Visit report: welding-equipment rental firm

The customer hires out complete arc-welding cells by the week and wants a floor-standing six-axis industrial robot arm for them, about 1,000 a year. The units are shipped, set up by strangers, driven into their end stops and returned dusty with spatter. What can be swapped between two hires earns money.

What they need:
- Carry 5 kg at 1.44 m from the vertical swing axis. The load's centre lies up to 100 mm ahead of the tool flange and 50 mm off its axis.
- Swing 170° each way. The three main joints turn at 120°/s, the three wrist joints at 280°/s.
- Return to a taught point within 0.1 mm, from whichever side it comes.
- Tool flange to ISO 9409-1-40-4-M6.
- Their transport pallets are fixed: three M16 bolts, one in front and two 394 mm behind it, 458 mm apart. With its connectors the foot must stay within 750 x 550 mm.
- At most 260 kg without the control cabinet, for their hoist.
- Twelve user signals and 8 bar air available on the upper arm.
- 5 to 45 °C, in welding dust.
- A year in store without mains must not lose the joint positions.
- A joint that overruns at full speed must not break a main part.
- One fitter changes any motor within an hour, with hand tools.

Price: they compare us with used arms. We need a works cost below 9,000 euros without the cabinet.

On our side: we are a foundry and machine shop. We have no machine that grinds gear teeth, and there is no money for permanent metal moulds.

The cabinet with the motor amplifiers is a separate job and stands beside the cell.

The designer's answer:

**What 5 kg at full stretch asks of the joints**

I choose 840 mm from shoulder to elbow. The wrist centre lies 550 mm ahead of the elbow and 155 mm above it, and the tool face 85 mm further on. The shoulder axis stands 25 mm ahead of the swing axis. With the lower arm 70° forward, the tool face gets to 25 + 789 + 571 + 85 = 1,470 mm.

Beyond the elbow I estimate 30 kg of arm plus the load. At 70° that is 35 × 9.81 × 0.789 = 271 N m on the shoulder, and the lower arm itself brings it to about 325 N m. The elbow has to hold about 90 N m, also an estimate. The load's centre sits 192 mm from the bend axis: 5 × 9.81 × 0.192 = 9.4 N m. About the flange's own axis it gives 2.5 N m.

**Keeping the elbow's motor out of the elbow**

A motor and gears at the elbow are the direct answer. The motor (3.95 kg) and the last wheel (about 3.7 kg) alone would add 7.65 × 9.81 × 0.789 = 59 N m at the shoulder, before any case. So the elbow's drive stays at the shoulder and works through a parallelogram: a 110 mm crank and a tie rod behind the lower arm.

The price is range. The forearm moves 70° down and 65° up from square, because the linkage loses its lever as it folds. At 70° the peak of 300 N m puts 300 / (0.11 × cos 70°) = 8.0 kN in the rod. An 18 mm tube with a 10 mm bore buckles at π² × 210,000 × 4,660 / 840² = 13.7 kN. That is enough, but not generous.

**Reduction without ground teeth**

A 3,000 rpm motor at 120°/s (20 rpm) allows a ratio of up to 150. Bought low-play reducers would suit the repeatability target, but three of them per arm work against the cost aim. Two spur stages would need about 12:1 each, so a module 2 wheel of 207 teeth, 414 mm across. Three stages keep the largest wheel at 230 mm on its pitch circle: 17:79, 17:80 and 17:115 give 148:1 for shoulder and elbow. The swing ends in 17:90 and gets 116:1. The first two stages are the same pieces on all three axes.

Wheels quenched whole would warp, and we can't grind them true. They are hobbed from tempered 42CrMo4, only the teeth get an induction-hardened skin, and the bores are then ground true to the teeth. The smaller spur gears of roll and wrist are case-hardened 16MnCr5; how far they warp is to be tested, and if the 101 mm roll wheel warps too much, it must be made like the large ones. The last shoulder mesh sees about 935 MPa on its flanks at rated torque, an estimate to be tested.

A 1 kW motor gives 3.2 × 148 = 474 N m, or 445 N m after losses, against the 325 N m at the shoulder. The elbow is rated at 200 N m and the swing at 280 N m.

**A lower arm between two gear cases**

The shoulder's case stands on one side, the elbow's on the other, with their motors in the gap between. Each output shaft runs in two 70 x 100 taper roller bearings. The lower arm is bolted and dowelled to one shaft; its other cheek rides on an 80 mm ball bearing whose carrier is clamped where the arm centres it.

Inside the arm, two tension springs pull 920 N each at 70°, on a lever of 89 mm: 2 × 920 × 0.089 = 164 N m, half the holding load. A counterweight on a 200 mm lever would need about 89 kg and break the mass limit. The crank's pin passes the springs by only 3 mm.

**A wrist without wires**

Motors in the wrist would put 2.5 kg at the end of the forearm and need cables through two turning joints. Instead, the bend and turn motors sit behind the elbow, where their weight helps. Belts drive two concentric shafts, 20:80 for bend and 24:80 for turn; spur gears (22:32) and bevels (12:72) in the wrist make this 35:1 and 29:1. The rated torques are 18 N m for bend and 7 N m for turn, against 9.4 and 2.5 N m from the load. The forearm rolls on two ball bearings through 42:1, rated 24 N m.

**Iron where it stands, aluminium where it moves**

At 1,000 a year with no permanent moulds, the large shapes are sand castings with milled joint faces, most of them with 1° of draft. Base, swing frame and gear cases are cast iron: stiff, cheap, and never lifted by a joint. Lower arm, elbow housing and wrist fork are A356 aluminium, since iron would make them 2.7 times as heavy. The lower arm is a closed box above and open at the rear below, with 7 mm side walls, so springs and cables can be reached. The forearm is a 96 mm steel tube with a 3 mm wall, welded to a turned spindle and a wrist plate whose seats are ground after welding. Flat sheet plates are cut by laser. The output wheels are forged, because their dish would otherwise be turned to chips. That takes a metal die; if there is no money for this either, the dish has to be turned after all.

Motors, bearings, seals, belts, bevel gears and rod ends are bought.

**Cables that twist with the swing**

The harness rises through the hollow post of the swing axis. Clamped over the straight 400 mm alone it would twist 170 / 0.4 = 425° per metre, against the 436° that its signal cables bear. A loop in the base stretches the free length to 945 mm and brings this to 180°. The harness crosses the shoulder near its axis, follows the lower arm and ends at the elbow, where the user's socket and air fitting are. Every motor has two screw-locked plugs.

The board that counts motor turns sits behind the rear plate; its 2.6 Ah cell is changed from outside. At an estimated 0.15 mA the cell lasts 2,600 / 0.15 = 17,300 hours, about two years.

**Building it and taking it apart**

Wheels and bearings overlap, so each main axis's shafts are rolled into mesh at the bench and put into their case as a set. Frame and gear cases form one unit, bolted to the base from below. Then come the lower arm with crank, rod and slack springs, the shoulder's gears and covers, the springs' tension, the upper arm, the wrist and the harness.

For service, the wrist comes off with four screws and the belt cover with five. Each motor has four; a main motor slides 0.6 mm in its seat to set the play of its pinion. A guarded button and a key switch at the base release one brake at a time.

Shoulder and elbow stop on 20 mm steel pins in polyurethane sleeves about 2° past their range. The swing has two 28 mm pins, one sleeved, that meet at 170.6°.

**Check against the visit report**

- 5 kg at 1.44 m: met, 1,470 mm at the tool face. The wrist centre itself gets to 1,386 mm.
- Load centre: met, with the torques above.
- Swing of 170°: met, as the pins meet only at 170.6° and the harness twists 180° per metre of the 436° allowed.
- Speeds: met; for each joint alone the main motors need 2,960 rpm and the wrist motors at most 1,960. When bend and turn run at full speed against each other, the turn motor has to follow both. With the bend motor's pulley of 20 teeth it would need 2 × 46.7 × 34.9 = 3,260 rpm; with its own of 24 it needs 2 × 46.7 × 29.1 = 2,720 rpm, or 2,870 with the roll. That costs a sixth of its torque, but 0.64 × 29.1 = 18.6 N m before losses is still well above the 7 N m to which the controller holds the turn.
- 0.1 mm from either side: missed. The last swing mesh has 0.03 mm of play at 90 mm radius, so 0.49 mm at the tool, and about 0.67 mm with the other stages. Bend and turn have an estimated 4 and 8 minutes of arc. Points must be approached from one side; the figure for that is to be tested. Does the customer accept this for welding? If not, the play must be sprung out of the gears of every joint whose load can change sides, shoulder and roll included, at a cost in money and wear still to be worked out.
- Tool flange and pallet bolts: met, with four M6 on a 40 mm circle, and M16 holes one in front and two 394 mm behind it, 458 mm apart.
- Foot: 674 x 490 mm over the sockets, within the limit, which leaves 76 mm of length for the plugs. These aren't in the model yet; a power plug with side entry has to be chosen and its fit checked, cable included.
- Mass: not shown yet. The pieces add up to about 236 kg, which leaves 24 kg for the oil and for castings that come out heavy; the oil is to be worked out and the arm to be weighed.
- Signals and air: twelve signals and a 6 mm hose are provided; 8 bar is to be tested.
- 5 to 45 °C and dust: to be tested.
- A year without mains: to be tested.
- Overrun at full speed: missed for roll and bend, which stop without a buffer, and open for the three main joints, where the buffers' force on pins and castings must be worked out and then tested; turn has no stop at all. Roll and bend need buffers for the load's ½ × 5 × (0.192 × 4.89)² = 2.2 J and their rotors' share, which may cost some range; where they fit is still to be worked out. The model below has neither these buffers nor gears with the play sprung out. The buffers hold up its release, and so does the customer's answer on the play.
- Motor change in an hour: to be tested; for the shoulder and elbow motors the arm must be propped and the oil drained first. Without its motor a joint has no brake, so the brake button, in short presses, first lets it down onto its end stop, and it is propped there. For the shoulder motor the forearm is first set at least 10° below level, or its own buffer stops the lower arm at 67° and leaves it hanging on the elbow's brake. Then the lower arm goes forward: unloaded it weighs 30 × 9.81 × 0.84 × sin 72° + 55 = 290 N m against the springs' 170 N m, so 120 N m keep it on the stop as long as the upper arm is on. For the elbow motor the lower arm stands upright and the forearm goes down, where at least (90 − 36) × cos 72° = 17 N m keep it; lying above the elbow, the forearm adds to this. The swing motor behind and the shoulder motor above shut this motor in, so the hood and the swing motor come off first, which leaves the swing free to turn. The shoulder motor stays, as its brake holds the lower arm. A joint whose brake won't open is slung from the hoist before its motor is loosened.
- Cost: not costed; all parts and work must be priced against the 9,000 euros before release. Own spur gears, shared wheels and shafts, and sand castings serve it.

design.py (build123d, millimetres) builds the pieces and their assembly, and ends with product, the parts list, where each made piece names the folder of its shop programs. Its other words: bodies: what moves as one, the first standing still; joins: how the copies of a body hold; joints: a tree, each at 0 in the pose drawn; loops: pins that close a linkage; couples: gears, screws, belts and cables; springs: their two ends; order: each copy with the way it comes from, and how far; show: about six seconds of the product at work; stands: false if it is held, hung or bolted down; mounted: what a wall, door or bench holds; yearly: how many are made in a year; spec: the ratings, loads, sizes and flows of such a product; drives: what moves each axis; tools: tool points with their payload; harnesses: wires and cables with their ends, holds and runs, cut to length; tolerances: datums, sizes and fits that matter, by piece. Part 1 of 4:

FILE: design.py
"""Six-axis industrial arm, 5 kg at 1.44 m: spur gear cases on axes 1 to 3, a parallelogram for the elbow, a shaft-driven wrist."""
import math
from functools import cache
from typing import NamedTuple

from build123d import *


# ---------------------------------------------------------------- axes and links (the arm faces -x)
AXIS2_X, AXIS2_Z = -25, 575
LOWER_ARM = 840  # axis 2 to the elbow
RISE = 155  # elbow to the forearm's axis
FOREARM = 550  # elbow to the wrist centre
FLANGE = 85  # wrist centre to the tool face
CRANK = 110  # short side of the parallelogram
LEAN = 19

X, Y, Z = Vector(1, 0, 0), Vector(0, 1, 0), Vector(0, 0, 1)
PLANES = {"X": Plane.YZ, "Y": Plane.XZ, "Z": Plane.XY}
WAYS = {"X": X, "Y": Y, "Z": Z}
CUT = Mode.SUBTRACT
PITCH = {3: 0.5, 4: 0.7, 5: 0.8, 6: 1, 8: 1.25, 10: 1.5, 12: 1.75, 16: 2}
TAP_DRILL = {3: 2.5, 4: 3.3, 5: 4.2, 6: 5, 8: 6.8, 10: 8.5, 12: 10.2, 16: 14}
CLEARANCE = {3: 3.4, 4: 4.5, 5: 5.5, 6: 6.6, 8: 9, 10: 11, 16: 18}
COUNTERBORE = {3: 6.5, 4: 8, 5: 10, 6: 11, 8: 15, 10: 18}
CAP_HEAD = {3: (5.5, 2.5), 4: (7, 3), 5: (8.5, 4), 6: (10, 5), 8: (13, 6), 10: (16, 8)}  # across, key
LEAD_IN = 0.5
PRESS, RING_FIT = 0.04, 0.02  # interference of a shrunk wheel, and of a bearing's ring
SHIM = 0.5  # a shim pack as drawn; it is made up in steps of 0.05 to set its bearings
THINNING, LAPPED = 0.015, 0.01  # off each tooth of a matched spur mesh, and of a shimmed bevel mesh
DRAFT = 1


def polar(radius, angle, centre=(0, 0)):
    return (centre[0] + radius * math.cos(math.radians(angle)), centre[1] + radius * math.sin(math.radians(angle)))


def bolt_circle(radius, count, first=0, centre=(0, 0)):
    return [polar(radius, first + 360 * k / count, centre) for k in range(count)]


def heading(a, b):
    return math.degrees(math.atan2(b[1] - a[1], b[0] - a[0]))


# ---------------------------------------------------------------- features
def rect(x0, x1, y0, y1, r=0):
    return [(x0 + r, y0 + r, r), (x1 - r, y0 + r, r), (x1 - r, y1 - r, r), (x0 + r, y1 - r, r)]


def inset(corners, by):
    return [(x, y, r - by) for x, y, r in corners]


def outline(corners):
    """Arcs (x, y, radius), anticlockwise, joined by their tangents; a hollow corner has a negative radius."""
    if len(corners) == 1:
        return Wire.make_circle(corners[0][2], Plane(origin=(*corners[0][:2], 0)))
    pairs = list(zip(corners, corners[1:] + corners[:1]))
    normals = [heading(a, b) - math.degrees(math.acos((a[2] - b[2]) / math.dist(a[:2], b[:2]))) for a, b in pairs]
    edges = []
    for k, (a, b) in enumerate(pairs):
        start, end = normals[k - 1], normals[k]
        sweep = (end - start) % 360 if a[2] > 0 else -((start - end) % 360)
        if a[2]:
            edges.append(Edge.make_three_point_arc(*(polar(a[2], t, a) for t in (start, start + sweep / 2, end))))
        edges.append(Edge.make_line(polar(a[2], end, a), polar(b[2], end, b)))
    return Wire(edges)


def pad(axis, corners, start, end, draft=0, radius=0, mode=Mode.ADD):
    """Extrudes an outline along an axis; draft narrows it toward the end, and radius rounds that end's edge."""
    way, lean = WAYS[axis], abs(end - start) * math.tan(math.radians(draft))
    first, last = (Pos(way * at) * (PLANES[axis] * outline(inset(corners, by))) for at, by in ((start, 0), (end, lean)))
    solid = Solid.make_loft([first, last], ruled=True) if draft else Solid.extrude(Face(first), way * (end - start))
    if radius:
        solid = solid.fillet(radius, [e for e in solid.edges() if abs(e.center().dot(way) - end) < 1e-4])
    add(solid, mode=mode)


class Hole(NamedTuple):
    kind: str  # drill, ream, tap, seat (bored to H7) or recess
    at: Vector
    way: Vector  # into the metal
    d: float
    depth: float
    through: bool = False
    sink: float = 0  # depth of a counterbore
    sink_d: float = 0
    pitch: float = 0

    @property
    def core(self):
        if self.kind == "ream":
            return round(self.d - (0.2 if self.d <= 13 else 0.5), 1)
        return TAP_DRILL[self.d] if self.pitch == PITCH.get(self.d) else round(self.d - self.pitch, 1)


def drilled(at, way, d, depth):
    return Hole("drill", Vector(at), way, d, depth, True)


def clear(at, way, m, depth, sink=0):
    return Hole("drill", Vector(at), way, CLEARANCE[m], depth, True, sink, COUNTERBORE[m] if sink else 0)


def tapped(at, way, m, depth, through=False, pitch=0):
    return Hole("tap", Vector(at), way, m, depth, through, pitch=pitch or PITCH[m])


def reamed(at, way, d, depth, through=False):
    return Hole("ream", Vector(at), way, d, depth, through)


def seat(at, way, d, depth, through=False):
    return Hole("seat", Vector(at), way, d, depth, through)


def recess(at, way, d, depth, through=False):
    return Hole("recess", Vector(at), way, d, depth, through)


def sync_mark(at, way):
    """One of the two dimples that face each other across a joint at its zero, where the turn counts are set"""
    return Hole("drill", Vector(at) - way, way, 3, 2)


def bore(holes):
    """Cuts the holes, with counterbores, tap run-outs and the lead-in of each seat."""
    tools = []
    for h in holes:
        r = h.d / 2
        side = [(r, 0), (r, h.depth)]
        if h.kind in ("seat", "ream"):
            side[:1] = [(r + LEAD_IN, 0), (r, LEAD_IN)]
        if h.sink:
            side[:1] = [(h.sink_d / 2, 0), (h.sink_d / 2, h.sink), (r, h.sink)]
        if h.kind == "tap" and not h.through:
            side += [(h.core / 2, h.depth), (h.core / 2, h.depth + 2 * h.pitch)]
        if h.kind == "ream" and not h.through:
            side += [(h.core / 2, h.depth), (h.core / 2, h.depth + 1)]
        tip = side[-1][1] + {"ream": 0.36, "drill": 0.6}.get(h.kind, 0) * r * (not h.through)
        section = Face(Wire.make_polygon([(x, 0, z) for x, z in [(0, 0), *side, (0, tip)]]))
        tools.append(Plane(h.at, z_dir=h.way) * Solid.revolve(section, 360, Axis.Z))
    add(tools, clean=False, mode=CUT)


def steps(start, *lands, bore=False, edge=LEAD_IN):
    """The side of a turned piece as (radius, z) from lands (diameter, end); each outer corner is chamfered."""
    out, side = [], -1 if bore else 1
    for k, (d, end) in enumerate(lands):
        before, after = (min(edge, side * (d - lands[j][0]) / 2) if 0 <= j < len(lands) else edge for j in (k - 1, k + 1))
        out += [(d / 2 - side * before, start), (d / 2, start + before)] if before > 0 and d else [(d / 2, start)]
        out += [(d / 2, end - after), (d / 2 - side * after, end)] if after > 0 and d else [(d / 2, end)]
        start = end
    return [p for p, q in zip(out, [None] + out) if q is None or math.dist(p, q) > 1e-6]


class Turned(NamedTuple):
    outside: list  # (radius, z), or (radius, z, R) at the end of an arc
    inside: list = ()
    grooves: list = ()  # (diameter, from, to)
    threads: list = ()  # (diameter, pitch, from, to)


def turn(shape):
    """Revolves a turned section about z."""
    points = [*shape.outside, *(shape.inside[::-1] or [(0, shape.outside[-1][1]), (0, shape.outside[0][1])])]
    with BuildSketch(Plane.XZ) as section:
        with BuildLine():
            for a, b in zip(points, points[1:] + points[:1]):
                RadiusArc(a[:2], b[:2], -b[2]) if len(b) > 2 else Line(a[:2], b)
        make_face()
        for d, z0, z1 in shape.grooves:
            with Locations((d / 2, z0)):
                Rectangle(d, z1 - z0, align=Align.MIN, mode=CUT)
    revolve(section.sketch, Axis.Z)


class Gear(NamedTuple):
    module: float
    teeth: int
    start: float
    end: float

    @property
    def tip(self):
        return self.module * (self.teeth + 2)

    @property
    def backlash(self):
        return THINNING if self.module > 1 else 0.03 * self.module


def centres(a, b):
    return a.module * (a.teeth + b.teeth) / 2


def meshed(a, a_turn, direction, b):
    """The turn of gear b, which lies in that direction from gear a."""
    return (direction + 180 + 180 / b.teeth - (a_turn - direction) * a.teeth / b.teeth) % (360 / b.teeth)


def half_tooth(module, teeth, radius, thinner):
    """Half the angle of a 20 degree involute tooth at a radius."""
    pressure = math.radians(20)
    here = math.acos(min(1, module * teeth / 2 * math.cos(pressure) / radius))
    return math.degrees((math.pi * module / 2 - thinner) / (module * teeth) + math.tan(pressure) - pressure - math.tan(here) + here)


def cut_teeth(g):
    """Cuts the gaps of a spur gear into its blank; one tooth points along +x."""
    root, tip = g.module * (g.teeth / 2 - 1.25), g.tip / 2 + 0.05
    foot = max(root, g.module * g.teeth / 2 * math.cos(math.radians(20)))
    flanks = [[polar(r, s * (180 / g.teeth - half_tooth(g.module, g.teeth, r, g.backlash))) for r in (root, foot, 0.6 * foot + 0.4 * tip, tip)] for s in (1, -1)]
    edges = [Edge.make_three_point_arc(*f[1:]) for f in flanks] + [Edge.make_line(*f[:2]) for f in flanks if foot > root]
    edges += [Edge.make_line(flanks[0][0], flanks[1][0]), Edge.make_three_point_arc(flanks[0][3], (tip + 0.1, 0), flanks[1][3])]
    gap = Pos(0, 0, g.start) * Solid.extrude(Face(Wire(edges)), Z * (g.end - g.start))
    add([Rot(0, 0, 360 * (k + 0.5) / g.teeth) * gap for k in range(g.teeth)], mode=CUT)


class Key(NamedTuple):  # DIN 6885 A
    width: float
    height: float
    length: float
    sunk: float

    def reach(self, d):
        return d / 2 + self.height - self.sunk + 0.2


KEY_12, KEY_8, KEY_6, KEY_5, KEY_3 = Key(12, 8, 25, 5), Key(8, 7, 20, 4), Key(6, 6, 12, 3.5), Key(5, 5, 10, 3), Key(3, 3, 7, 1.8)


def keyseat(key, d, z, side=1):
    with BuildSketch(Plane.YZ.offset(side * (d / 2 - key.sunk))) as slot:
        with Locations((0, z)):
            SlotOverall(key.length, key.width, rotation=90)
    extrude(slot.sketch, side * key.height, mode=CUT)


def keyway(key, d, side=1):
    Box(key.reach(d), key.width, 2000, align=(Align.MIN if side > 0 else Align.MAX, Align.CENTER, Align.CENTER), mode=CUT)


CLAMP_TAB, CLAMP_REACH = 3, 24


def clamp_seat(centre, tab, head):
    """Where a cable clamp is screwed on, from its centre, the way of its tab and the way of its screw's head."""
    return Vector(centre) + tab * CLAMP_REACH - head * CLAMP_TAB / 2


# ---------------------------------------------------------------- the gear train of axes 1 to 3
# Its pieces are drawn along z from the motor's seat into the case.
WALL, PLANE_A, PLANE_B, FAR_SEAT, TRAIN_DEPTH = 17, (19, 45), (46, 59), 61, 78
TRAIN_BEARING = (17, 40, 12)  # 6203
MAIN_BEARING = (70, 100, 20)  # 32914
MAIN_JOURNAL, MAIN_SEAT = MAIN_BEARING[0] + RING_FIT, MAIN_BEARING[1] - RING_FIT
MOTOR_PINION, FIRST_WHEEL = Gear(1.25, 17, 18, 32), Gear(1.25, 79, PLANE_A[0], 31)
SECOND_PINION, SECOND_WHEEL = Gear(1.5, 17, 45, 59.5), Gear(1.5, 80, *PLANE_B)
THIRD_PINION, OUTPUT_WHEEL = Gear(2, 17, 18.5, PLANE_B[0]), Gear(2, 115, *PLANE_A)
MOTOR_SQUARE, MOTOR_SPIGOT, MOTOR_CIRCLE, MOTOR_BODY, MOTOR_LENGTH, MOTOR_FOOT = 90, 70, 100, 100, 120, 10
SPIGOT_LENGTH, O_RING_CORD = 2.5, 2
O_RING_FLOOR = SPIGOT_LENGTH + 0.75 * O_RING_CORD  # the spigot squeezes its O-ring by a quarter
NEAR_END, FAR_END = WALL - TRAIN_BEARING[2], FAR_SEAT + TRAIN_BEARING[2]

SECOND_SHAFT = Turned(steps(NEAR_END, (17, WALL), (20 + PRESS, SECOND_PINION.start), (SECOND_PINION.tip, SECOND_PINION.end), (21, FAR_SEAT), (17, FAR_END)))
THIRD_SHAFT = Turned(steps(NEAR_END, (17, WALL), (23, THIRD_PINION.start), (THIRD_PINION.tip, THIRD_PINION.end), (24 + PRESS, FAR_SEAT), (17, FAR_END)))
FIRST_BLANK = Turned(steps(FIRST_WHEEL.start, (FIRST_WHEEL.tip, FIRST_WHEEL.end), (34, SECOND_PINION.start)), steps(FIRST_WHEEL.start, (20, SECOND_PINION.start), bore=True))
SECOND_BLANK = Turned(steps(SECOND_WHEEL.start, (SECOND_WHEEL.tip, SECOND_WHEEL.end)), steps(SECOND_WHEEL.start, (24, SECOND_WHEEL.end), bore=True))
SECOND_KEY, THIRD_KEY = (KEY_6, 20, 30), (KEY_6, 24, 53)


def make_second_pinion_shaft():
    with BuildPart() as shaft:
        turn(SECOND_SHAFT)
        cut_teeth(SECOND_PINION)
        keyseat(*SECOND_KEY)
    return shaft.part


def make_third_pinion_shaft():
    with BuildPart() as shaft:
        turn(THIRD_SHAFT)
        cut_teeth(THIRD_PINION)
        keyseat(*THIRD_KEY)
    return shaft.part


def make_first_gear_wheel():
    with BuildPart() as wheel:
        turn(FIRST_BLANK)
        cut_teeth(FIRST_WHEEL)
        keyway(*SECOND_KEY[:2])
    return wheel.part


def make_second_gear_wheel():
    with BuildPart() as wheel:
        turn(SECOND_BLANK)
        cut_teeth(SECOND_WHEEL)
        keyway(*THIRD_KEY[:2])
    return wheel.part


# Each casting's bearing seats and dowel holes are bored in one set-up, and the gears are roll-tested and matched to them as a set; only the motor is slid into its mesh.
# A wave washer behind one outer ring takes up each shaft's end play.
TRAIN_BOSS, MOTOR_SLIDE = 30, 0.6
TRAIN_WASHER, IDLER_WASHER = (39.6, 33.2, 0.5, 1.9), (21.6, 17.8, 0.3, 1.2)  # outside, bore, sheet, working height


def train_seats(place, way, shafts, sprung=False):
    """Seats for the shafts' bearings, with room for the wave washer or relieved under the inner ring."""
    if sprung:
        return [seat(place(p), way, TRAIN_BEARING[1], TRAIN_BEARING[2] + TRAIN_WASHER[3]) for p in shafts]
    return [h for p in shafts for h in (seat(place(p), way, *TRAIN_BEARING[1:]), recess(Vector(place(p)) + way * TRAIN_BEARING[2], way, 32, 1))]


STOP_DOWEL, STOP_BUFFER = (20, 40), (50, 19, 21)  # the end stops of axes 2 and 3: a pressed pin in a polyurethane sleeve
STOP_DOWEL_SHAPE = Turned(steps(0, (STOP_DOWEL[0] + PRESS, STOP_DOWEL[1]), edge=1.5))


def make_stop_dowel():
    with BuildPart() as dowel:
        turn(STOP_DOWEL_SHAPE)
    return dowel.part


# ---------------------------------------------------------------- base
BASE_OUTLINE = [(0, 0, 230), (375, -170, 35), (375, 170, 35)]
BASE_TOP, HUMP_TOP, RAMP = 130, 170, (212, 300)
BASE_WALL, BASE_ROOF = 10, 8
RING_RADIUS, RING_TOP = 120, 148
POST_SEAT, HUB_BOTTOM = 132, 109
STOP_RADIUS = 208
STOP_SHANK, STOP_BOSS = (24, 32), 85
FOOT_HEIGHT = 28
FLOOR_BOLTS = [(-172, 0), (222, -229), (222, 229)]  # M16
PLATE_SEAT, SHEET, PANEL = 8, 1.9, 4.76
PLATE_SCREWS = [(x, s * y) for x, y in ((-128, 158), (110, 196), (375, 180)) for s in (1, -1)]
PANEL_X = 412
PANEL_OUTLINE, PANEL_WINDOW = rect(-168, 168, 20, 154, 8), rect(-150, 150, 36, 138, 10)
PANEL_SCREWS = [(y, z) for y in (-159, 0, 159) for z in (28, 146)]
BASE_CLAMP, BASE_EARTH = ((150, -85, 52), -Y, -Z), ((290, -150, 100), -Z)
POST_SCREWS = bolt_circle(60, 12, 15)
BASE_HOLES = [
    recess((0, 0, RING_TOP), -Z, 154, RING_TOP - POST_SEAT), seat((0, 0, POST_SEAT), -Z, 80, POST_SEAT - HUB_BOTTOM, True),
    recess((-STOP_RADIUS, 0, BASE_TOP), -Z, 29, 1), reamed((-STOP_RADIUS, 0, BASE_TOP - 1), -Z, *STOP_SHANK),
    *[clear((*p, POST_SEAT), -Z, 10, POST_SEAT - HUB_BOTTOM) for p in POST_SCREWS]]
BASE_VENTS = bolt_circle(92, 6)  # under the neck; the mill clamps through them
BASE_JIG_HOLES = [
    *[clear((*p, 0), Z, 16, FOOT_HEIGHT) for p in FLOOR_BOLTS], *[clear((*p, HUB_BOTTOM), Z, 6, RING_TOP - HUB_BOTTOM) for p in BASE_VENTS], tapped(clamp_seat(*BASE_CLAMP), Z, 5, 11),
    *[tapped((*p, PLATE_SEAT), Z, 5, 12) for p in PLATE_SCREWS], *[tapped((PANEL_X, *p), -X, 5, 11) for p in PANEL_SCREWS],
    tapped(BASE_EARTH[0], Z, 5, 11), sync_mark((0, 103, RING_TOP), -Z)]


def base_side(under):
    return [(-300, -5, 0), (500, -5, 0), (500, HUMP_TOP - under, 0), (RAMP[1] + 6, HUMP_TOP - 30, 30 - under), (RAMP[0] - 4, BASE_TOP + 20, -20 - under), (-300, BASE_TOP - under, 0)]


@cache
def base_room():
    roof = BASE_TOP - BASE_ROOF
    with BuildPart() as room:
        pad("Z", inset(BASE_OUTLINE, BASE_WALL), -4, HUMP_TOP, DRAFT)
        pad("Y", base_side(BASE_ROOF), -300, 300, mode=Mode.INTERSECT)
        pad("Z", [(0, 0, RING_RADIUS - BASE_WALL)], 100, RING_TOP - BASE_ROOF, radius=5)
        pad("Z", [(0, 0, 87)], RING_TOP, HUB_BOTTOM, DRAFT, mode=CUT)
        for p in BASE_VENTS:
            pad("Z", [(*p, 10)], RING_TOP, HUB_BOTTOM, DRAFT, mode=CUT)
        with Locations((0, 0, 125)), PolarLocations(165, 6, 30):
            Box(170, 8, 80, mode=CUT)  # ribs
        pad("Z", [(*FLOOR_BOLTS[0], 25)], roof + 1, 0, DRAFT, mode=CUT)
        pad("Z", rect(-240, -180, -36, 36, 6), roof + 1, STOP_BOSS, DRAFT, 4, CUT)
        pad("Z", [(*BASE_EARTH[0][:2], 9)], HUMP_TOP, BASE_EARTH[0][2], DRAFT, mode=CUT)
        boss = clamp_seat(*BASE_CLAMP)
        pad("Z", [(boss.X - 5, boss.Y - 1, 7), (boss.X + 5, boss.Y - 1, 7)], roof + 1, boss.Z, mode=CUT)
        for x, y in PLATE_SCREWS:
            pad("Z", [(x, y, 6.5), (*polar(24, heading((max(x, 0), 0), (x, y)), (x, y)), 3)], HUMP_TOP, PLATE_SEAT, mode=CUT)
    return room.part


@cache
def base_casting():
    with BuildPart() as lugs:
        pad("X", [(-246, 0, 0), (246, 0, 0), (239, 30, 6), (204, 82, 0), (-204, 82, 0), (-239, 30, 6)], 190, 250)
        pad("Z", rect(199, 245, -245, 245, 5), 0, 90, DRAFT, mode=Mode.INTERSECT)
    with BuildPart() as base:
        pad("Z", BASE_OUTLINE, 0, HUMP_TOP + 5, DRAFT)
        pad("Y", base_side(0), -300, 300, mode=Mode.INTERSECT)
        fillet([e for e in base.edges() if e.bounding_box().min.Z > BASE_TOP - 1 and not (e.geom_type == GeomType.LINE and 150 < e.center().X < 350 and abs(e.center().Y) < 1)], 5)
        pad("Z", [(0, 0, RING_RADIUS)], BASE_TOP - 2, RING_TOP, 3, 5)
        fillet(base.edges(Select.NEW), 10)
        add(lugs.part)
        pad("Z", [(*FLOOR_BOLTS[0], 15)], FOOT_HEIGHT, HUMP_TOP, -DRAFT, mode=CUT)
        for p in FLOOR_BOLTS[1:]:
            pad("Z", [(*p, 13), (p[0], p[1] * 1.2, 13)], FOOT_HEIGHT, HUMP_TOP, -DRAFT, mode=CUT)
        add(base_room(), mode=CUT)
        pad("X", PANEL_OUTLINE, PANEL_X - 17, PANEL_X)
        pad("X", PANEL_WINDOW, 380, 420, mode=CUT)
    return base.part


def make_base():
    with BuildPart() as base:
        add(base_casting())
        bore(BASE_HOLES + BASE_JIG_HOLES)
    return base.part


BOTTOM_OUTLINE = [(0, 0, 216), (372, -171, 21), (372, 171, 21)]
BOTTOM_HOLES = [(*FLOOR_BOLTS[0], 54), *[(*p, 6) for p in PLATE_SCREWS]]


def make_bottom_plate():
    with BuildPart() as plate:
        pad("Z", BOTTOM_OUTLINE, 0, SHEET)
        bore([drilled((x, y, 0), Z, d, SHEET) for x, y, d in BOTTOM_HOLES])
    return plate.part


# On the connector plate, as (y, z)
POWER_AT, EARTH_AT = (-70, 66), (-138, 50)
PANEL_FITTINGS = [(-10 - 31 * k, 116) for k in range(5)]  # signal, user, air, brake release button, its axis selector
POWER_WINDOW = rect(POWER_AT[0] - 43, POWER_AT[0] + 43, POWER_AT[1] - 18, POWER_AT[1] + 18, 3)  # size 16 B housing
POWER_SCREWS = [(POWER_AT[0] + y, POWER_AT[1] + z) for y in (-51.5, 51.5) for z in (-16, 16)]
BOARD_AT, BOARD_SIZE, BOARD_THICKNESS, STANDOFF = (78, 87), (130, 88), 1.6, 20
BATTERY_EARS, BATTERY_SCREWS, BATTERY_OUTLET, BATTERY_BOX = (-40, 40), (-30, 30), -24, (rect(-35, 35, -11, 11, 3), 18)
BOARD_HOLES = [(x, y) for x in (-60, 60) for y in (-39, 39)]
RESOLVER_PLUGS = [(x, y) for y in (-34, 34) for x in (-30, 0, 30)]
SERIAL_NETS = ("+24V", "GND", "RS485_A", "RS485_B")
PANEL_HOLES = [*[(*p, 16.2) for p in PANEL_FITTINGS], *[(*p, 6) for p in PANEL_SCREWS], (BOARD_AT[0] + BATTERY_OUTLET, BOARD_AT[1], 9)]
PANEL_THREADS = [*[tapped((*p, PANEL), -Z, 4, PANEL, True) for p in POWER_SCREWS], tapped((*EARTH_AT, PANEL), -Z, 5, PANEL, True),
                 *[tapped((BOARD_AT[0] + x, BOARD_AT[1] + y, PANEL), -Z, 3, PANEL, True) for x, y in BOARD_HOLES + [(x, 0) for x in BATTERY_EARS]]]


def make_connector_plate():
    with BuildPart() as plate:
        pad("Z", PANEL_OUTLINE, 0, PANEL)
        pad("Z", POWER_WINDOW, 0, PANEL, mode=CUT)
        bore([drilled((x, y, 0), Z, d, PANEL) for x, y, d in PANEL_HOLES] + PANEL_THREADS)
    return plate.part


def resolver_nets(axis):
    """Four twisted pairs and their screen: rotor winding, sine, cosine and the motor's thermistor; the six thermistors lie in series."""
    chain = [f"PTC{k}" for k in range(1, 7)] + ["GND"]
    return ("EXC_A" if axis < 4 else "EXC_B", "GND", *[f"{wave}{axis}_{pole}" for wave in ("SIN", "COS") for pole in "PN"], *chain[axis - 1:axis + 1], "SCREEN")


def make_measuring_board():
    with BuildPart() as board:
        Box(*BOARD_SIZE, BOARD_THICKNESS, align=(Align.CENTER, Align.CENTER, Align.MIN))
        bore([drilled((*p, 0), Z, 3.2, BOARD_THICKNESS) for p in BOARD_HOLES])
    return board.part


STOP_PIN = Turned([*steps(1 - STOP_SHANK[1], (STOP_SHANK[0] + PRESS, 0), (28, 42))[:-2], (14, 42), (10, 46, 4)])


def make_stop_pin():
    with BuildPart() as pin:
        turn(STOP_PIN)
    return pin.part


# ---------------------------------------------------------------- axis 1
FRAME_FRONT, FRAME_REAR, FRAME_SIDE, FRAME_CORNER = -108, 362, 105, 10
FRAME_OUTLINE = rect(FRAME_FRONT, FRAME_REAR, -FRAME_SIDE, FRAME_SIDE, FRAME_CORNER)
NECK_RADIUS, NECK_BOTTOM, FRAME_BOTTOM, DECK = 97, 150, 203, 293
LID_SEAT, GEAR_FLOOR = DECK - WALL, DECK - FAR_SEAT
LOWER_CUP, UPPER_CUP = 182, 210  # backs of the two main bearings
FIXED_WHEEL = Gear(2, 90, DECK - PLANE_A[1], DECK - PLANE_A[0])
SWING_THIRD = (centres(FIXED_WHEEL, THIRD_PINION), 0)
SWING_SECOND = polar(centres(SECOND_WHEEL, SECOND_PINION), 0, SWING_THIRD)
SWING_MOTOR = polar(centres(FIRST_WHEEL, MOTOR_PINION), 0, SWING_SECOND)
FRAME_STOP = (222, 0, FRAME_BOTTOM - 10)  # its sleeve meets the base's pin at 170.6 degrees
NUT_SEAT = 259  # the nut clamps the shrunk wheel, both cones and the spacer, which is ground to preload them
POST = Turned(steps(POST_SEAT - 8, (79.97, POST_SEAT), (150, 147), (80, LOWER_CUP - MAIN_BEARING[2]), (MAIN_JOURNAL, NUT_SEAT - 2), (65, 275), (60, DECK), edge=1),
              steps(POST_SEAT - 8, (48, DECK), bore=True, edge=3), [(62, NUT_SEAT - 2, NUT_SEAT + 2)], [(65, 2, 275, NUT_SEAT + 2)])
POST_SPACER = Turned(steps(LOWER_CUP, (77, UPPER_CUP), edge=0.3), steps(LOWER_CUP, (70.2, UPPER_CUP), bore=True, edge=0.3))
POST_HOLES = [tapped((*p, POST_SEAT), Z, 10, 15, True) for p in POST_SCREWS]
POST_KEY, POST_KEY_TURNS = (KEY_12, 70, 243), (0, 180)
FIXED_BLANK = Turned(steps(UPPER_CUP + MAIN_BEARING[2], (84, FIXED_WHEEL.start), (FIXED_WHEEL.tip, FIXED_WHEEL.end)),
                     steps(UPPER_CUP + MAIN_BEARING[2], (MAIN_JOURNAL - 2 * PRESS, NUT_SEAT), (150, FIXED_WHEEL.end), bore=True))
UPRIGHT_BOLTS, UPRIGHT_DOWELS = [(-90, 92), (-62, 92), (80, 92), (160, 92)], [(-25, 93), (132, 93)]  # far side; the near side mirrors it
LID_SCREWS = [(x, y) for x in (215, 280, 345) for y in (-90, 90)]
LID_DOWELS = [(110, -91), (312, 92)]
ANCHOR_SCREWS = [(-83, -28), (-83, 16), (-18, -56), (-18, 56)]
HOOD_SCREWS = [(x, y) for x in (247, 310) for y in (-77, 77)]
SWING_FILL, SWING_DRAIN = (338, 0), (300, 0)
# A pin through the floor backs the third shaft while its upper bearing is pressed on, and the hole is then plugged
ANVIL_HOLE = tapped((*SWING_THIRD, FRAME_BOTTOM), Z, 12, GEAR_FLOOR - TRAIN_BEARING[2] - 1 - FRAME_BOTTOM, True, 1.5)


def both_sides(points):
    return [(x, s * y) for s in (-1, 1) for x, y in points]


SWING_CASE_HOLES = [
    seat((0, 0, NECK_BOTTOM), Z, MAIN_SEAT, LOWER_CUP - NECK_BOTTOM), seat((0, 0, GEAR_FLOOR), -Z, MAIN_SEAT, GEAR_FLOOR - UPPER_CUP),
    *train_seats(lambda p: (*p, GEAR_FLOOR), -Z, (SWING_THIRD, SWING_SECOND)),
    *[h for p in both_sides(UPRIGHT_BOLTS) for h in (clear((*p, LID_SEAT), -Z, 10, LID_SEAT - FRAME_BOTTOM), recess((*p, FRAME_BOTTOM), Z, COUNTERBORE[10], 15))],
    *[tapped((*p, LID_SEAT), -Z, 8, 15) for p in LID_SCREWS], *[reamed((*p, LID_SEAT), -Z, 8, 11) for p in LID_DOWELS],
    reamed(FRAME_STOP, Z, *STOP_SHANK), tapped((*SWING_DRAIN, FRAME_BOTTOM), Z, 12, 9, True, 1.5), ANVIL_HOLE]
SWING_CASE_MARK = sync_mark((0, NECK_RADIUS - 1, NECK_BOTTOM + 6), -Y)


def motor_seat(place, way, turn_by=0):
    """Spigot, pinion hole and threads for a main motor; place gives the point on its seat for a spot round its axis."""
    return [seat(place((0, 0)), way, MOTOR_SPIGOT + MOTOR_SLIDE, O_RING_FLOOR), recess(Vector(place((0, 0))) + way * O_RING_FLOOR, way, 30, WALL - O_RING_FLOOR, True),
            *[tapped(place(p), way, 6, 11.5) for p in bolt_circle(MOTOR_CIRCLE / 2, 4, 45 + turn_by)]]


SWING_LID_HOLES = [
    seat((0, 0, DECK), -Z, 80, 10), recess((0, 0, DECK - 10), -Z, 64, WALL - 10, True),
    *motor_seat(lambda p: (SWING_MOTOR[0] + p[0], p[1], DECK), -Z),
    *train_seats(lambda p: (*p, LID_SEAT), Z, (SWING_THIRD, SWING_SECOND), sprung=True),
    *[clear((*p, DECK), -Z, 10, WALL) for p in both_sides(UPRIGHT_BOLTS)], *[reamed((*p, DECK), -Z, 8, WALL, True) for p in both_sides(UPRIGHT_DOWELS)],
    *[clear((*p, DECK), -Z, 8, WALL, 9) for p in LID_SCREWS], *[reamed((*p, LID_SEAT), Z, 8, WALL, True) for p in LID_DOWELS],
    *[clear((*p, LID_SEAT), Z, 8, WALL, 9) for p in ANCHOR_SCREWS], *[tapped((*p, DECK), -Z, 5, 10) for p in HOOD_SCREWS],
    tapped((*SWING_FILL, DECK), -Z, 12, WALL, True, 1.5)]


@cache
def swing_case_casting():
    floor = FRAME_BOTTOM + 9
    with BuildPart() as case:
        pad("Z", FRAME_OUTLINE, LID_SEAT, FRAME_BOTTOM, DRAFT, 3)
        pad("Z", [(0, 0, NECK_RADIUS)], FRAME_BOTTOM + 1, NECK_BOTTOM, DRAFT)
        pad("Z", [(0, 0, 97), (78, -118, -40), (332, -58, 20), (332, 58, 20), (78, 118, -40)], LID_SEAT, floor, DRAFT, 5, CUT)  # oil room
        pad("Z", [(0, 0, 62), (72, -20 - TRAIN_BOSS, -20), (*SWING_SECOND, TRAIN_BOSS), (72, 20 + TRAIN_BOSS, -20)], floor - 1, GEAR_FLOOR)  # bearing bosses
        pad("Z", [(*FRAME_STOP[:2], 24)], FRAME_STOP[2], GEAR_FLOOR)
        pad("Z", [(*FRAME_STOP[:2], 15)], GEAR_FLOOR, GEAR_FLOOR + 6, radius=3)
        pad("Z", [(0, 0, 45)], NECK_BOTTOM, GEAR_FLOOR, mode=CUT)
        with BuildSketch(Plane.XZ):  # the neck is cored out from below
            add(Face(outline([(62, NECK_BOTTOM, 0), (88, NECK_BOTTOM, 0), (75, FRAME_BOTTOM - 12, 11)])))
        revolve(axis=Axis.Z, mode=CUT)
    return case.part


def make_axis_1_gear_case():
    with BuildPart() as case:
        add(swing_case_casting())
        bore([*SWING_CASE_HOLES, SWING_CASE_MARK])
    return case.part


@cache
def swing_lid_casting():
    with BuildPart() as lid:
        pad("Z", FRAME_OUTLINE, LID_SEAT, DECK)
    return lid.part


def make_axis_1_lid():
    with BuildPart() as lid:
        add(swing_lid_casting())
        bore(SWING_LID_HOLES)
    return lid.part


def make_hollow_post():
    with BuildPart() as post:
        turn(POST)
        bore(POST_HOLES)
        keyseat(*POST_KEY)
        keyseat(*POST_KEY, -1)
    return post.part


def make_post_spacer():
    with BuildPart() as spacer:
        turn(POST_SPACER)
    return spacer.part


def make_fixed_gear_wheel():
    with BuildPart() as wheel:
        turn(FIXED_BLANK)
        cut_teeth(FIXED_WHEEL)
        keyway(*POST_KEY[:2])
        keyway(*POST_KEY[:2], -1)
    return wheel.part


HOOD_FRONT, HOOD_REAR, HOOD_SIDE, HOOD_TOP, HOOD_WALL = 188, 325, 67, 421, 5
HOOD_HOLES = [clear((*p, DECK), Z, 5, HOOD_WALL) for p in HOOD_SCREWS]


@cache
def hood_casting():
    with BuildPart() as hood:
        pad("Z", rect(HOOD_FRONT - 20, HOOD_REAR, -HOOD_SIDE, HOOD_SIDE, 14), DECK, HOOD_TOP - 1, DRAFT)
        pad("Z", rect(0, HOOD_FRONT, -100, 100), DECK, HOOD_TOP, mode=CUT)
        pad("Z", rect(HOOD_FRONT - 2, HOOD_REAR + 20, -70, 70, 6), HOOD_TOP - HOOD_WALL - 1, HOOD_TOP, radius=2)
        for x, y in HOOD_SCREWS:
            pad("Z", [(x, y, 7), (x, y * 0.75, 10)], DECK, DECK + HOOD_WALL)
        pad("Z", inset(rect(100, HOOD_REAR, -HOOD_SIDE, HOOD_SIDE, 14), HOOD_WALL), DECK, HOOD_TOP - 7, DRAFT, 6, CUT)
        pad("Z", rect(170, 223, -27, 27, 8), HOOD_TOP - 10, HOOD_TOP, mode=CUT)  # way for the motor's plugs
    return hood.part


def make_motor_hood():
    with BuildPart() as hood:
        add(hood_casting())
        bore(HOOD_HOLES)
    return hood.part


# ---------------------------------------------------------------- shoulder: side -1 drives axis 2, side +1 the crank of axis 3
AXIS2 = (AXIS2_X, AXIS2_Z)
CASE_INNER = 82
CASE_SPLIT, CASE_OUTER, DOME_TOP = CASE_INNER + PLANE_B[0], CASE_INNER + TRAIN_DEPTH, 185
CASE_RADIUS, CASE_RIM = 135, 14
TEARDROP = [(*AXIS2, CASE_RADIUS), (62, 285, 30), (112, 297, 40), (122, 355, 55)]
CORNER_BOSS = (82, 682)
GEAR_ROOM = [(*AXIS2, CASE_RADIUS - CASE_RIM), (35, 336, 14), (147, 336, 14), (122, 355, 41)]
COVER_SCREWS = [*[polar(CASE_RADIUS - 8, a, AXIS2) for a in (70, 110, 150, 190)], (-102, 467), (-28, 373), (48, 279), (132, 282), (169, 355), (138, 468), (103, 589)]
COVER_DOWELS = [polar(CASE_RADIUS - 7, 130, AXIS2), (152, 312)]
THIRD_AT = polar(centres(OUTPUT_WHEEL, THIRD_PINION), -79, AXIS2)
SECOND_AT = polar(centres(SECOND_WHEEL, SECOND_PINION), -32, THIRD_AT)
MOTOR_AT = {side: polar(centres(FIRST_WHEEL, MOTOR_PINION), a, SECOND_AT) for side, a in ((-1, 25), (1, -82))}
MOTOR_TURN = {-1: -155, 1: 180}
WHEEL_ROOM, SCREW_BOSS = [(*THIRD_AT, SECOND_WHEEL.tip / 2 + 3)], 10
INNER_CUP, OUTER_CUP, BOSS_TOP = 15, 82, 32  # from the case's inner face
BUFFER_AT = polar(108.5, -12.5, AXIS2)  # the arm's back and heel meet it 72 degrees each side of upright
# The oil stands 10 above the axis, so that both main bearings and the seal's lip run half in it
OIL_PLUG_AT = [polar(105, 35, AXIS2), polar(95, 10, AXIS2), (138, 340), polar(105, 170, AXIS2)]  # fill, level and drain behind the arm; a clamping hole of the mill
PRY_SLOTS = [polar(CASE_RADIUS + 7, 90, AXIS2), (169, 414)]  # to lever the cover off its dowels
CARRIER_CIRCLE = (60, 12, 15)  # radius, screws, first angle; their friction carries the lower arm's far cheek
CARRIER_SCREWS, CARRIER_SINK = bolt_circle(*CARRIER_CIRCLE, AXIS2), 10
HUB_SEAL, CARRIER_SEAL = (16, 10.7, 1.5), (10.2, 7.3, 1)  # bonded seals under the screw heads that stand in the oil
HUB_FACE, HUB_SPIGOT, HUB_CIRCLE = CASE_INNER - 3, 34, 50
HUB_SCREWS = [polar(HUB_CIRCLE / 2, a + half) for half in (0, 180) for a in (-58.5, -19.5, 19.5, 58.5)]
HUB_DOWELS, HUB_DOWEL = bolt_circle(HUB_CIRCLE / 2, 2, 90), (10, 30)  # they clock the hub and keep it from slipping
OUTPUT_BORE, OUTPUT_HUB, OUTPUT_WEB = 80, 116, 38
OUTPUT_SEAL, OUTPUT_END = (68, 90, 10), OUTER_CUP - HUB_SEAL[2]
# The seal's track passes freely through the bearing's cone, and a ramp of 20 degrees leads the lip onto it
OUTPUT_SHAFT = Turned([*steps(-7, (HUB_SPIGOT - 0.04, HUB_FACE - CASE_INNER), (OUTPUT_SEAL[0], 0))[:3], (OUTPUT_SEAL[0] / 2 - 2, HUB_FACE - CASE_INNER),
                       *steps(2, (OUTPUT_SEAL[0], INNER_CUP - 1), (MAIN_JOURNAL, INNER_CUP + MAIN_BEARING[2]), (OUTPUT_BORE + 2 * PRESS, PLANE_B[1]), (88, OUTER_CUP - MAIN_BEARING[2]), (MAIN_JOURNAL, OUTPUT_END))[1:]])
OUTPUT_SHAFT_HOLES = [*[drilled((*p, HUB_FACE - CASE_INNER), Z, 10.5, OUTPUT_END + 3) for p in HUB_SCREWS], *[reamed((*p, HUB_FACE - CASE_INNER), Z, HUB_DOWEL[0], HUB_DOWEL[1] / 2) for p in HUB_DOWELS]]
OUTPUT_KEY = (KEY_8, OUTPUT_BORE, 48)
OUTPUT_DISH = [(104, OUTPUT_WHEEL.start), (101, OUTPUT_WEB)]  # as forged
OUTPUT_BLANK = Turned(steps(OUTPUT_WHEEL.start, (OUTPUT_WHEEL.tip, OUTPUT_WHEEL.end), (OUTPUT_HUB, PLANE_B[1])),
                      [*OUTPUT_DISH, (OUTPUT_BORE / 2, OUTPUT_WEB), *steps(OUTPUT_WEB, (OUTPUT_BORE, PLANE_B[1]), bore=True)[2:]])
OUTPUT_HOLES = [drilled((*p, OUTPUT_WHEEL.end), -Z, 25, OUTPUT_WHEEL.end - OUTPUT_WEB) for p in bolt_circle(82, 6)]


def shoulder_case_holes(side):
    def at(p, depth=0):
        return (p[0], side * (CASE_INNER + depth), p[1])
    out, motor = Y * side, MOTOR_AT[side]
    return [
        seat(at(AXIS2, BOSS_TOP), -out, MAIN_SEAT, BOSS_TOP - INNER_CUP), seat(at(AXIS2, INNER_CUP), -out, 90, INNER_CUP, True),
        *train_seats(lambda p: at(p, WALL), -out, (THIRD_AT, SECOND_AT)),
        *motor_seat(lambda p: at((motor[0] + p[0], motor[1] + p[1])), out, MOTOR_TURN[side]),
        *[tapped(at(p, PLANE_B[0]), -out, 6, 13) for p in COVER_SCREWS], *[reamed(at(p, PLANE_B[0]), -out, 8, 11) for p in COVER_DOWELS],
        reamed(at(BUFFER_AT), out, STOP_DOWEL[0], WALL, True), *[tapped(at(p), out, 12, 9, True, 1.5) for p in OIL_PLUG_AT],
        *[Hole("drill", Vector(at(p, BOSS_TOP)), -out, 7, BOSS_TOP, True, CARRIER_SINK, 12) for p in CARRIER_SCREWS if side > 0],  # wide, to align the carrier
        *[tapped((x, side * y, DECK), Z, 10, 18) for x, y in UPRIGHT_BOLTS], *[reamed((x, side * y, DECK), Z, 8, 11) for x, y in UPRIGHT_DOWELS]]


def shoulder_case_marks(side):
    return [sync_mark((AXIS2_X, CASE_INNER + 6, AXIS2_Z + CASE_RADIUS), -Z)] * (side > 0)


@cache
def shoulder_case_casting(side):
    inner, split, web = side * CASE_INNER, side * CASE_SPLIT, side * FRAME_SIDE
    with BuildPart() as room:
        pad("Y", GEAR_ROOM, split, inner + side * 9, DRAFT, 4)
        pad("Y", WHEEL_ROOM, split, split - side * 5, DRAFT, 2)
        for p in COVER_SCREWS[4:-1]:  # the others lie beside the output wheel
            pad("Y", [(*p, SCREW_BOSS)], split, inner, -DRAFT, mode=CUT)
        pad("Y", [(*AXIS2, 69 if side > 0 else 60)], inner, inner + side * BOSS_TOP, mode=CUT)
        for boss in ([(*THIRD_AT, TRAIN_BOSS), (*SECOND_AT, TRAIN_BOSS)], [(*MOTOR_AT[side], 58)], [(*BUFFER_AT, 26)]):
            pad("Y", boss, inner, inner + side * WALL, mode=CUT)
    with BuildPart() as case:
        pad("Y", [(FRAME_FRONT, DECK, 0), (172, DECK, 0), (172, 345, 0), (0, 520, 0), (FRAME_FRONT, 490, 0)], inner, web)
        pad("Z", FRAME_OUTLINE, DECK, 600, mode=Mode.INTERSECT)
        pad("Y", TEARDROP, inner, split)
        pad("Y", [(*MOTOR_AT[side], 58)], inner, inner + side * WALL)
        pad("Y", rect(-200, 300, 200, DECK), 0, web + side * 2, mode=CUT)
        for p in PRY_SLOTS:
            pad("Y", [(*p, 12)], split, split - side * 5, mode=CUT)
        add(room.part, mode=CUT)
    return case.part


def make_shoulder_case(side):
    with BuildPart() as case:
        add(shoulder_case_casting(side))
        bore(shoulder_case_holes(side) + shoulder_case_marks(side))
    return case.part


def make_axis_2_gear_case():
    return make_shoulder_case(-1)


def make_axis_3_gear_case():
    return make_shoulder_case(1)


def shoulder_cover_holes(side):
    def at(p, depth):
        return (p[0], side * (CASE_INNER + depth), p[1])
    out = Y * side
    return [
        seat(at(AXIS2, FAR_SEAT), out, MAIN_BEARING[1], OUTER_CUP + SHIM - FAR_SEAT), recess(at(AXIS2, OUTER_CUP + SHIM), out, 88, 12 - SHIM),
        *train_seats(lambda p: at(p, FAR_SEAT), out, (THIRD_AT, SECOND_AT), sprung=True),
        *[clear(at(p, TRAIN_DEPTH), -out, 6, TRAIN_DEPTH - PLANE_B[0], 12) for p in COVER_SCREWS], *[reamed(at(p, PLANE_B[0]), out, 8, 11) for p in COVER_DOWELS]]


def dome(side, radius, base, top, mode=Mode.ADD):
    ball = (radius ** 2 + (top - base) ** 2) / (2 * (top - base))
    with BuildSketch(Plane.XY.offset(AXIS2_Z)) as half:
        with Locations((AXIS2_X, side * (top - ball))):
            Circle(ball)
        with Locations((AXIS2_X + ball, side * (base - 1 + ball))):
            Rectangle(2 * ball, 2 * ball, mode=Mode.INTERSECT)
    revolve(half.sketch, Axis((AXIS2_X, 0, AXIS2_Z), Y), mode=mode)


@cache
def shoulder_cover_casting(side):
    split, outer = side * CASE_SPLIT, side * CASE_OUTER
    with BuildPart() as room:
        pad("Y", GEAR_ROOM, split, outer - side * 7, DRAFT, 4)
        pad("Y", WHEEL_ROOM, split, outer - side * 14, DRAFT, 2)
        dome(side, 108, CASE_OUTER - 7, DOME_TOP - 8)
        pad("Y", [(68, 292, 16), (108, 293, 15)], split, outer - side * 7, DRAFT, 4)
        for boss in ([(*AXIS2, 59)], [(*THIRD_AT, TRAIN_BOSS), (*SECOND_AT, TRAIN_BOSS)]):
            pad("Y", boss, side * DOME_TOP, side * (CASE_INNER + FAR_SEAT), mode=CUT)
        for p in COVER_SCREWS:
            pad("Y", [(*p, SCREW_BOSS)], split, outer, -3, mode=CUT)
    with BuildPart() as cover:
        pad("Y", [*TEARDROP, (312, 650, -200), (*CORNER_BOSS, 24)], split, outer, DRAFT, 9)
        dome(side, 119, CASE_OUTER, DOME_TOP)
        fillet(cover.edges(Select.NEW), 25)
        pad("Y", [(*THIRD_AT, 21)], outer - side, outer + side * 11, 5, 5)
        fillet(cover.edges(Select.NEW), 3)
        pad("Y", [(*CORNER_BOSS, 12)], outer - side, outer + side * 16, 3, 3)
        fillet(cover.edges(Select.NEW), 2)
        add(room.part, mode=CUT)
    return cover.part


def make_shoulder_cover(side):
    with BuildPart() as cover:
        add(shoulder_cover_casting(side))
        bore(shoulder_cover_holes(side))
    return cover.part


def make_axis_2_gear_cover():
    return make_shoulder_cover(-1)


def make_axis_3_gear_cover():
    return make_shoulder_cover(1)


def make_output_shaft():
    with BuildPart() as shaft:
        turn(OUTPUT_SHAFT)
        bore(OUTPUT_SHAFT_HOLES)
        keyseat(*OUTPUT_KEY)
    return shaft.part


def make_output_gear_wheel():
    with BuildPart() as wheel:
        turn(OUTPUT_BLANK)
        bore(OUTPUT_HOLES)
        keyway(*OUTPUT_KEY[:2])
        cut_teeth(OUTPUT_WHEEL)
    return wheel.part


SUPPORT_BEARING, SUPPORT_Y = (80, 100, 10), 60  # 61816
CARRIER = Turned(steps(SUPPORT_Y - 1, (80 + RING_FIT, SUPPORT_Y + SUPPORT_BEARING[2]), (85, 74), (134, CASE_INNER)), steps(SUPPORT_Y - 1, (72, CASE_INNER), bore=True))
CARRIER_HOLES = [tapped((*p, CASE_INNER), -Z, 6, 8, True) for p in bolt_circle(*CARRIER_CIRCLE)]


def make_bearing_carrier():
    with BuildPart() as carrier:
        turn(CARRIER)
        bore(CARRIER_HOLES)
    return carrier.part


# ---------------------------------------------------------------- lower arm, upright, about axis 2
ARM_ROWS = [(-130, -177, 20, 78), (0, -165, 26, 78), (612, -107, 54, 72), (790, -36, 46, 56), (LOWER_ARM, -34, 38, 56)]  # z, front, rear, half width
ARM_CORNER, ARM_WALL, FORK_GAP, HEAD_RADIUS, HEAD_FACE = 16, 7, 57, 38, 64
HEEL, HUB_RADIUS = [(-104, -42, 58), (-45, -70, 40)], 64  # the heel's sole stays clear of the axis 2 motor through the buffers' stroke
ROD_Y, SPRING_Y, SPRING_BOSS = 37, (-30.5, 0.5), 15.5  # the crank and its pin pass beside the springs
EYE_RADIUS, BALL_WIDTH, CLEVIS = 16, 16, (ROD_Y - 17, ROD_Y + 17)  # each rod end lies in a clevis
SPRING_TOP, SPRING_REACH = (-60, 520), 90  # the springs' pin in the arm; their anchor's distance from axis 2
ARM_CLAMPS = [((-45, -58, 185), X, Y), ((-110, -37, 297), -Y.rotate(Axis.X, -25), X), ((22, 112, 625), -X, Y)]
ARM_EARTH = ((-25, 76, 575), Y)
HEAD_BOSS, CHEEK_TOP, CHEEK_INNER, ARM_LIP = 38, 145, 59, 325
# The crank's eye meets one buffer with the forearm folded 72 degrees from square, and the tail's eye the other with it raised 67
FOLD_STOP, RAISE_STOP = (polar(EYE_RADIUS + STOP_BUFFER[0] / 2, a + math.copysign(90, a), polar(CRANK, a, (0, z))) for a, z in ((72, 0), (-67, LOWER_ARM)))
RAISE_FACE, RAISE_BOSS = 65, 46
LEDGE = (590, 612, -124)  # bottom, top, front
HARNESS_WINDOW, WINDOW_WALL = [(-78, 400, 24), (-40, 462, 24)], (66.8, 73.8)
HARNESS_RAMP, RAMP_ENDS = [(-FORK_GAP, 36, 0), (-FORK_GAP, 84, 0), (-69, 84, 0)], (-80, 5)  # in the near cheek, where the harness passes the springs

ARM_HOLES = [
    seat((0, -HUB_FACE, 0), Y, HUB_SPIGOT, 5), *[tapped((x, -HUB_FACE, z), Y, 10, HUB_FACE - FORK_GAP, True) for x, z in HUB_SCREWS],
    *[seat((x, -HUB_FACE, z), Y, HUB_DOWEL[0], HUB_DOWEL[1] / 2 + 1) for x, z in HUB_DOWELS],
    recess((0, HUB_FACE, 0), -Y, 140, 7), seat((0, HUB_FACE - 7, 0), -Y, SUPPORT_BEARING[1] - RING_FIT, HUB_FACE - 7 - FORK_GAP, True),
    reamed((0, -HEAD_FACE, LOWER_ARM), Y, 25, 2 * HEAD_FACE, True),
    recess((SPRING_TOP[0], 76, SPRING_TOP[1]), -Y, 16, 30), reamed((SPRING_TOP[0], 46, SPRING_TOP[1]), -Y, 12, 106),
    reamed((FOLD_STOP[0], HUB_FACE - 1, FOLD_STOP[1]), -Y, STOP_DOWEL[0], HUB_FACE - 1 - CHEEK_INNER, True),
    reamed((RAISE_STOP[0], RAISE_FACE, RAISE_STOP[1]), -Y, STOP_DOWEL[0], RAISE_FACE - RAISE_BOSS, True)]
KEY_HOLE = drilled((clamp_seat(*ARM_CLAMPS[0]).X, 77, clamp_seat(*ARM_CLAMPS[0]).Z), -Y, 12, 9)  # drill, tap and key reach the lowest clamp's screw through it
ARM_JIG_HOLES = [KEY_HOLE, *[tapped(clamp_seat(*c), -c[2], 5, 10.5) for c in ARM_CLAMPS], tapped(ARM_EARTH[0], -Y, 5, 11, True), tapped((LEDGE[2], 0, sum(LEDGE[:2]) / 2), X, 10, 13),
                 sync_mark((0, 76.5, CHEEK_TOP - 2), -Y), sync_mark((0, ARM_ROWS[-1][3], LOWER_ARM - 49), -Y)]


def arm_body(rows, corner):
    add(Solid.make_loft([Pos(0, 0, z) * outline(rect(front, rear, -half, half, corner)) for z, front, rear, half in rows], ruled=True))


@cache
def lower_arm_casting():
    rod_way = CLEVIS[0] - 5
    with BuildPart() as room:  # open at the rear below, a closed box above
        arm_body([(z, front + ARM_WALL + 1, 120, half - ARM_WALL) for z, front, _, half in ARM_ROWS], ARM_CORNER - ARM_WALL)
        pad("Y", [(-200, 84, 0), (130, 84, 0), (130, ARM_LIP, 0), (23, ARM_LIP + 6, -6), (17, LOWER_ARM, 0), (-200, LOWER_ARM, 0)], -90, 90, mode=Mode.INTERSECT)
        pad("Y", [(-6, LOWER_ARM + 5, 23)], -49, 49, radius=5)
        pad("Y", [(0, LOWER_ARM, HEAD_RADIUS - ARM_WALL)], -49, rod_way - ARM_WALL, radius=5)
        with BuildPart():
            arm_body([(z, 0, rear - ARM_WALL, half - ARM_WALL) for z, _, rear, half in ARM_ROWS[1:]], 4)
            pad("Z", rect(10, 60, -90, rod_way - ARM_WALL, 4), ARM_LIP + ARM_WALL + 1, LOWER_ARM, mode=Mode.INTERSECT)
        for side in (-1, 1):
            pad("Y", [(0, LOWER_ARM, 21)], side * 60, side * HEAD_BOSS, DRAFT, 2, CUT)
            pad("Y", rect(-28 if side > 0 else 5, 60, 60, CHEEK_TOP - 4, 12), side * 80, side * CHEEK_INNER, radius=2, mode=CUT)  # the cheeks stay thick where the buffers strike
        pad("Y", [(*RAISE_STOP, 20)], 70, RAISE_BOSS, DRAFT, 2, CUT)
        pad("Y", [(*SPRING_TOP, 15)], -80, SPRING_Y[0] - SPRING_BOSS, DRAFT, mode=CUT)
        pad("Y", [(*SPRING_TOP, 15)], 80, SPRING_Y[1] + SPRING_BOSS, DRAFT, mode=CUT)
        for clamp in ARM_CLAMPS[:2]:
            with Locations(Plane(clamp_seat(*clamp), *clamp[1:])):
                Cone(11, 10, 60, align=(Align.CENTER, Align.CENTER, Align.MAX), mode=CUT)
    with BuildPart() as arm:
        arm_body(ARM_ROWS, ARM_CORNER)
        pad("Y", [*HEEL, (0, 0, HUB_RADIUS - 1), (100, 900, 0), (-220, 900, 0)], -99, 99, mode=Mode.INTERSECT)
        pad("Y", [(0, 0, HUB_RADIUS)], -HUB_FACE, HUB_FACE)
        pad("Y", rect(-161, 59, -200, 900), -99, 99, mode=Mode.INTERSECT)  # flats for the jaws
        pad("Y", [(0, LOWER_ARM, HEAD_RADIUS + 1)], -57, 57)
        pad("X", rect(-68, 68, *LEDGE[:2], 9), -84, LEDGE[2], radius=5)
        z, front, rear, half = ARM_ROWS[2]
        pad("Z", inset(rect(front, rear, -half, half, ARM_CORNER), -1), z - 2, z + 2)  # seam round the arm
        pad("Z", rect(24, 90, rod_way, 120, 6), CHEEK_TOP, 900, mode=CUT)  # way for the tie rod
        pad("Y", [(0, LOWER_ARM, 21)], -HEAD_FACE, HEAD_FACE)
        pad("Y", [(*RAISE_STOP, 18)], 51, RAISE_FACE)
        pad("Y", [(*FOLD_STOP, 18)], 70, HUB_FACE - 1)
        pad("Y", [(*ARM_EARTH[0][::2], 9)], 68, ARM_EARTH[0][1])
        pad("Y", [(*SPRING_TOP, 14)], 60, 76)
        boss = clamp_seat(*ARM_CLAMPS[2])
        pad("Y", [(boss.X, boss.Z, 11)], 60, boss.Y, 3)
        pad("X", [(-FORK_GAP, -200, 0), (FORK_GAP, -200, 0), (FORK_GAP, -30, 0), (24, 67, 8), (-24, 67, 8), (-FORK_GAP, -30, 0)], -200, 0, mode=CUT)
        pad("Y", [(-172, -200, 0), (100, -200, 0), (100, 90, 0), (-140, 84, 6)], -FORK_GAP, FORK_GAP, mode=CUT)
        add(room.part, mode=CUT)
        pad("Y", HARNESS_WINDOW, 50, 90, mode=CUT)
        pad("X", HARNESS_RAMP, *RAMP_ENDS, mode=CUT)
    return arm.part


def make_lower_arm():
    with BuildPart() as arm:
        add(lower_arm_casting())
        bore(ARM_HOLES + ARM_JIG_HOLES)
    return arm.part


ROD_PIN, CLEVIS_SLOT, ROD_ROOM = 12, BALL_WIDTH + 0.1, 24
# A head and a circlip keep each of the tie rod's pins in its clevis, and a set screw keeps it from turning
ROD_CLIP, CLIP_FACE, CRANK_HEAD_SEAT = (11.5, 3.3, 1.8, 1.7), CLEVIS[0] + 1, CLEVIS[1] - 1
ROD_CLIP_AT = CLIP_FACE - 1.4
CHEEK_CUTS = (CLIP_FACE - CLEVIS_SLOT / 2, CRANK_HEAD_SEAT + CLEVIS_SLOT / 2)  # the cheeks are milled outside too
CHEEK_STOCK = 2


def rod_pin(head_seat):
    return Turned(steps(ROD_CLIP_AT - 1.6, (ROD_PIN - 0.01, head_seat), (16, head_seat + 3)), grooves=[(ROD_CLIP[0], ROD_CLIP_AT, ROD_CLIP_AT + 1.3)])


CRANK_PIN = rod_pin(CRANK_HEAD_SEAT)
CRANK_HOLES = [seat((0, HUB_FACE, 0), -Y, HUB_SPIGOT, 5), *[tapped((x, HUB_FACE, z), -Y, 10, 17) for x, z in HUB_SCREWS],
               *[seat((x, HUB_FACE, z), -Y, HUB_DOWEL[0], HUB_DOWEL[1] / 2 + 1) for x, z in HUB_DOWELS],
               reamed((CRANK, CRANK_HEAD_SEAT, 0), -Y, ROD_PIN, CRANK_HEAD_SEAT - CLEVIS[0], True), tapped((CRANK + EYE_RADIUS, CRANK_HEAD_SEAT - 4, 0), -X, 4, EYE_RADIUS - ROD_PIN / 2 + 0.5, True)]


@cache
def crank_casting():
    with BuildPart() as crank:
        for side, face in zip((-1, 1), CLEVIS):
            pad("Y", [(0, 0, 30), (CRANK, 0, EYE_RADIUS)], ROD_Y + side * ROD_ROOM / 2, face)
        pad("Y", [(CRANK, 0, EYE_RADIUS)], CLIP_FACE - CHEEK_STOCK, CRANK_HEAD_SEAT + CHEEK_STOCK)
        pad("Y", [(0, 0, 20)], *CLEVIS)
        pad("Y", [(0, 0, 34.5)], CLEVIS[1] - 2, HUB_FACE)
    return crank.part


def make_crank():
    with BuildPart() as crank:
        add(crank_casting())
        pad("Y", [(CRANK, 0, EYE_RADIUS + 1)], ROD_Y - CLEVIS_SLOT / 2, ROD_Y + CLEVIS_SLOT / 2, mode=CUT)
        for y in CHEEK_CUTS:
            pad("X", [(y, z, CLEVIS_SLOT / 2) for z in (-24, 24)], CRANK - EYE_RADIUS - 1, CRANK + EYE_RADIUS + 1, mode=CUT)
        bore(CRANK_HOLES)
    return crank.part


def make_crank_pin():
    with BuildPart() as pin:
        turn(CRANK_PIN)
    return pin.part


ROD_END_SEAT, JAM_NUT = 32, 6
TIE_ROD_D, TIE_ROD_LENGTH = 18, LOWER_ARM - 2 * ROD_END_SEAT
TIE_ROD_BORE, TIE_ROD_THREAD = 10, 28
ROD_FINE_PITCH = 1.25  # the upper thread is fine and the lower coarse: a turn of the tube sets the eyes by 0.5
TIE_ROD_HOLES = [tapped((0, 0, 0), Z, 12, TIE_ROD_THREAD), tapped((0, 0, TIE_ROD_LENGTH), -Z, 12, TIE_ROD_THREAD, pitch=ROD_FINE_PITCH)]


def make_tie_rod():
    with BuildPart() as rod:
        turn(Turned(steps(0, (TIE_ROD_D, TIE_ROD_LENGTH), edge=0), steps(0, (TIE_ROD_BORE, TIE_ROD_LENGTH), edge=0)))
        bore(TIE_ROD_HOLES)
    return rod.part


SPRING_FOOT = polar(SPRING_REACH, heading((0, 0), SPRING_TOP), AXIS2)  # the springs are shortest with the arm upright
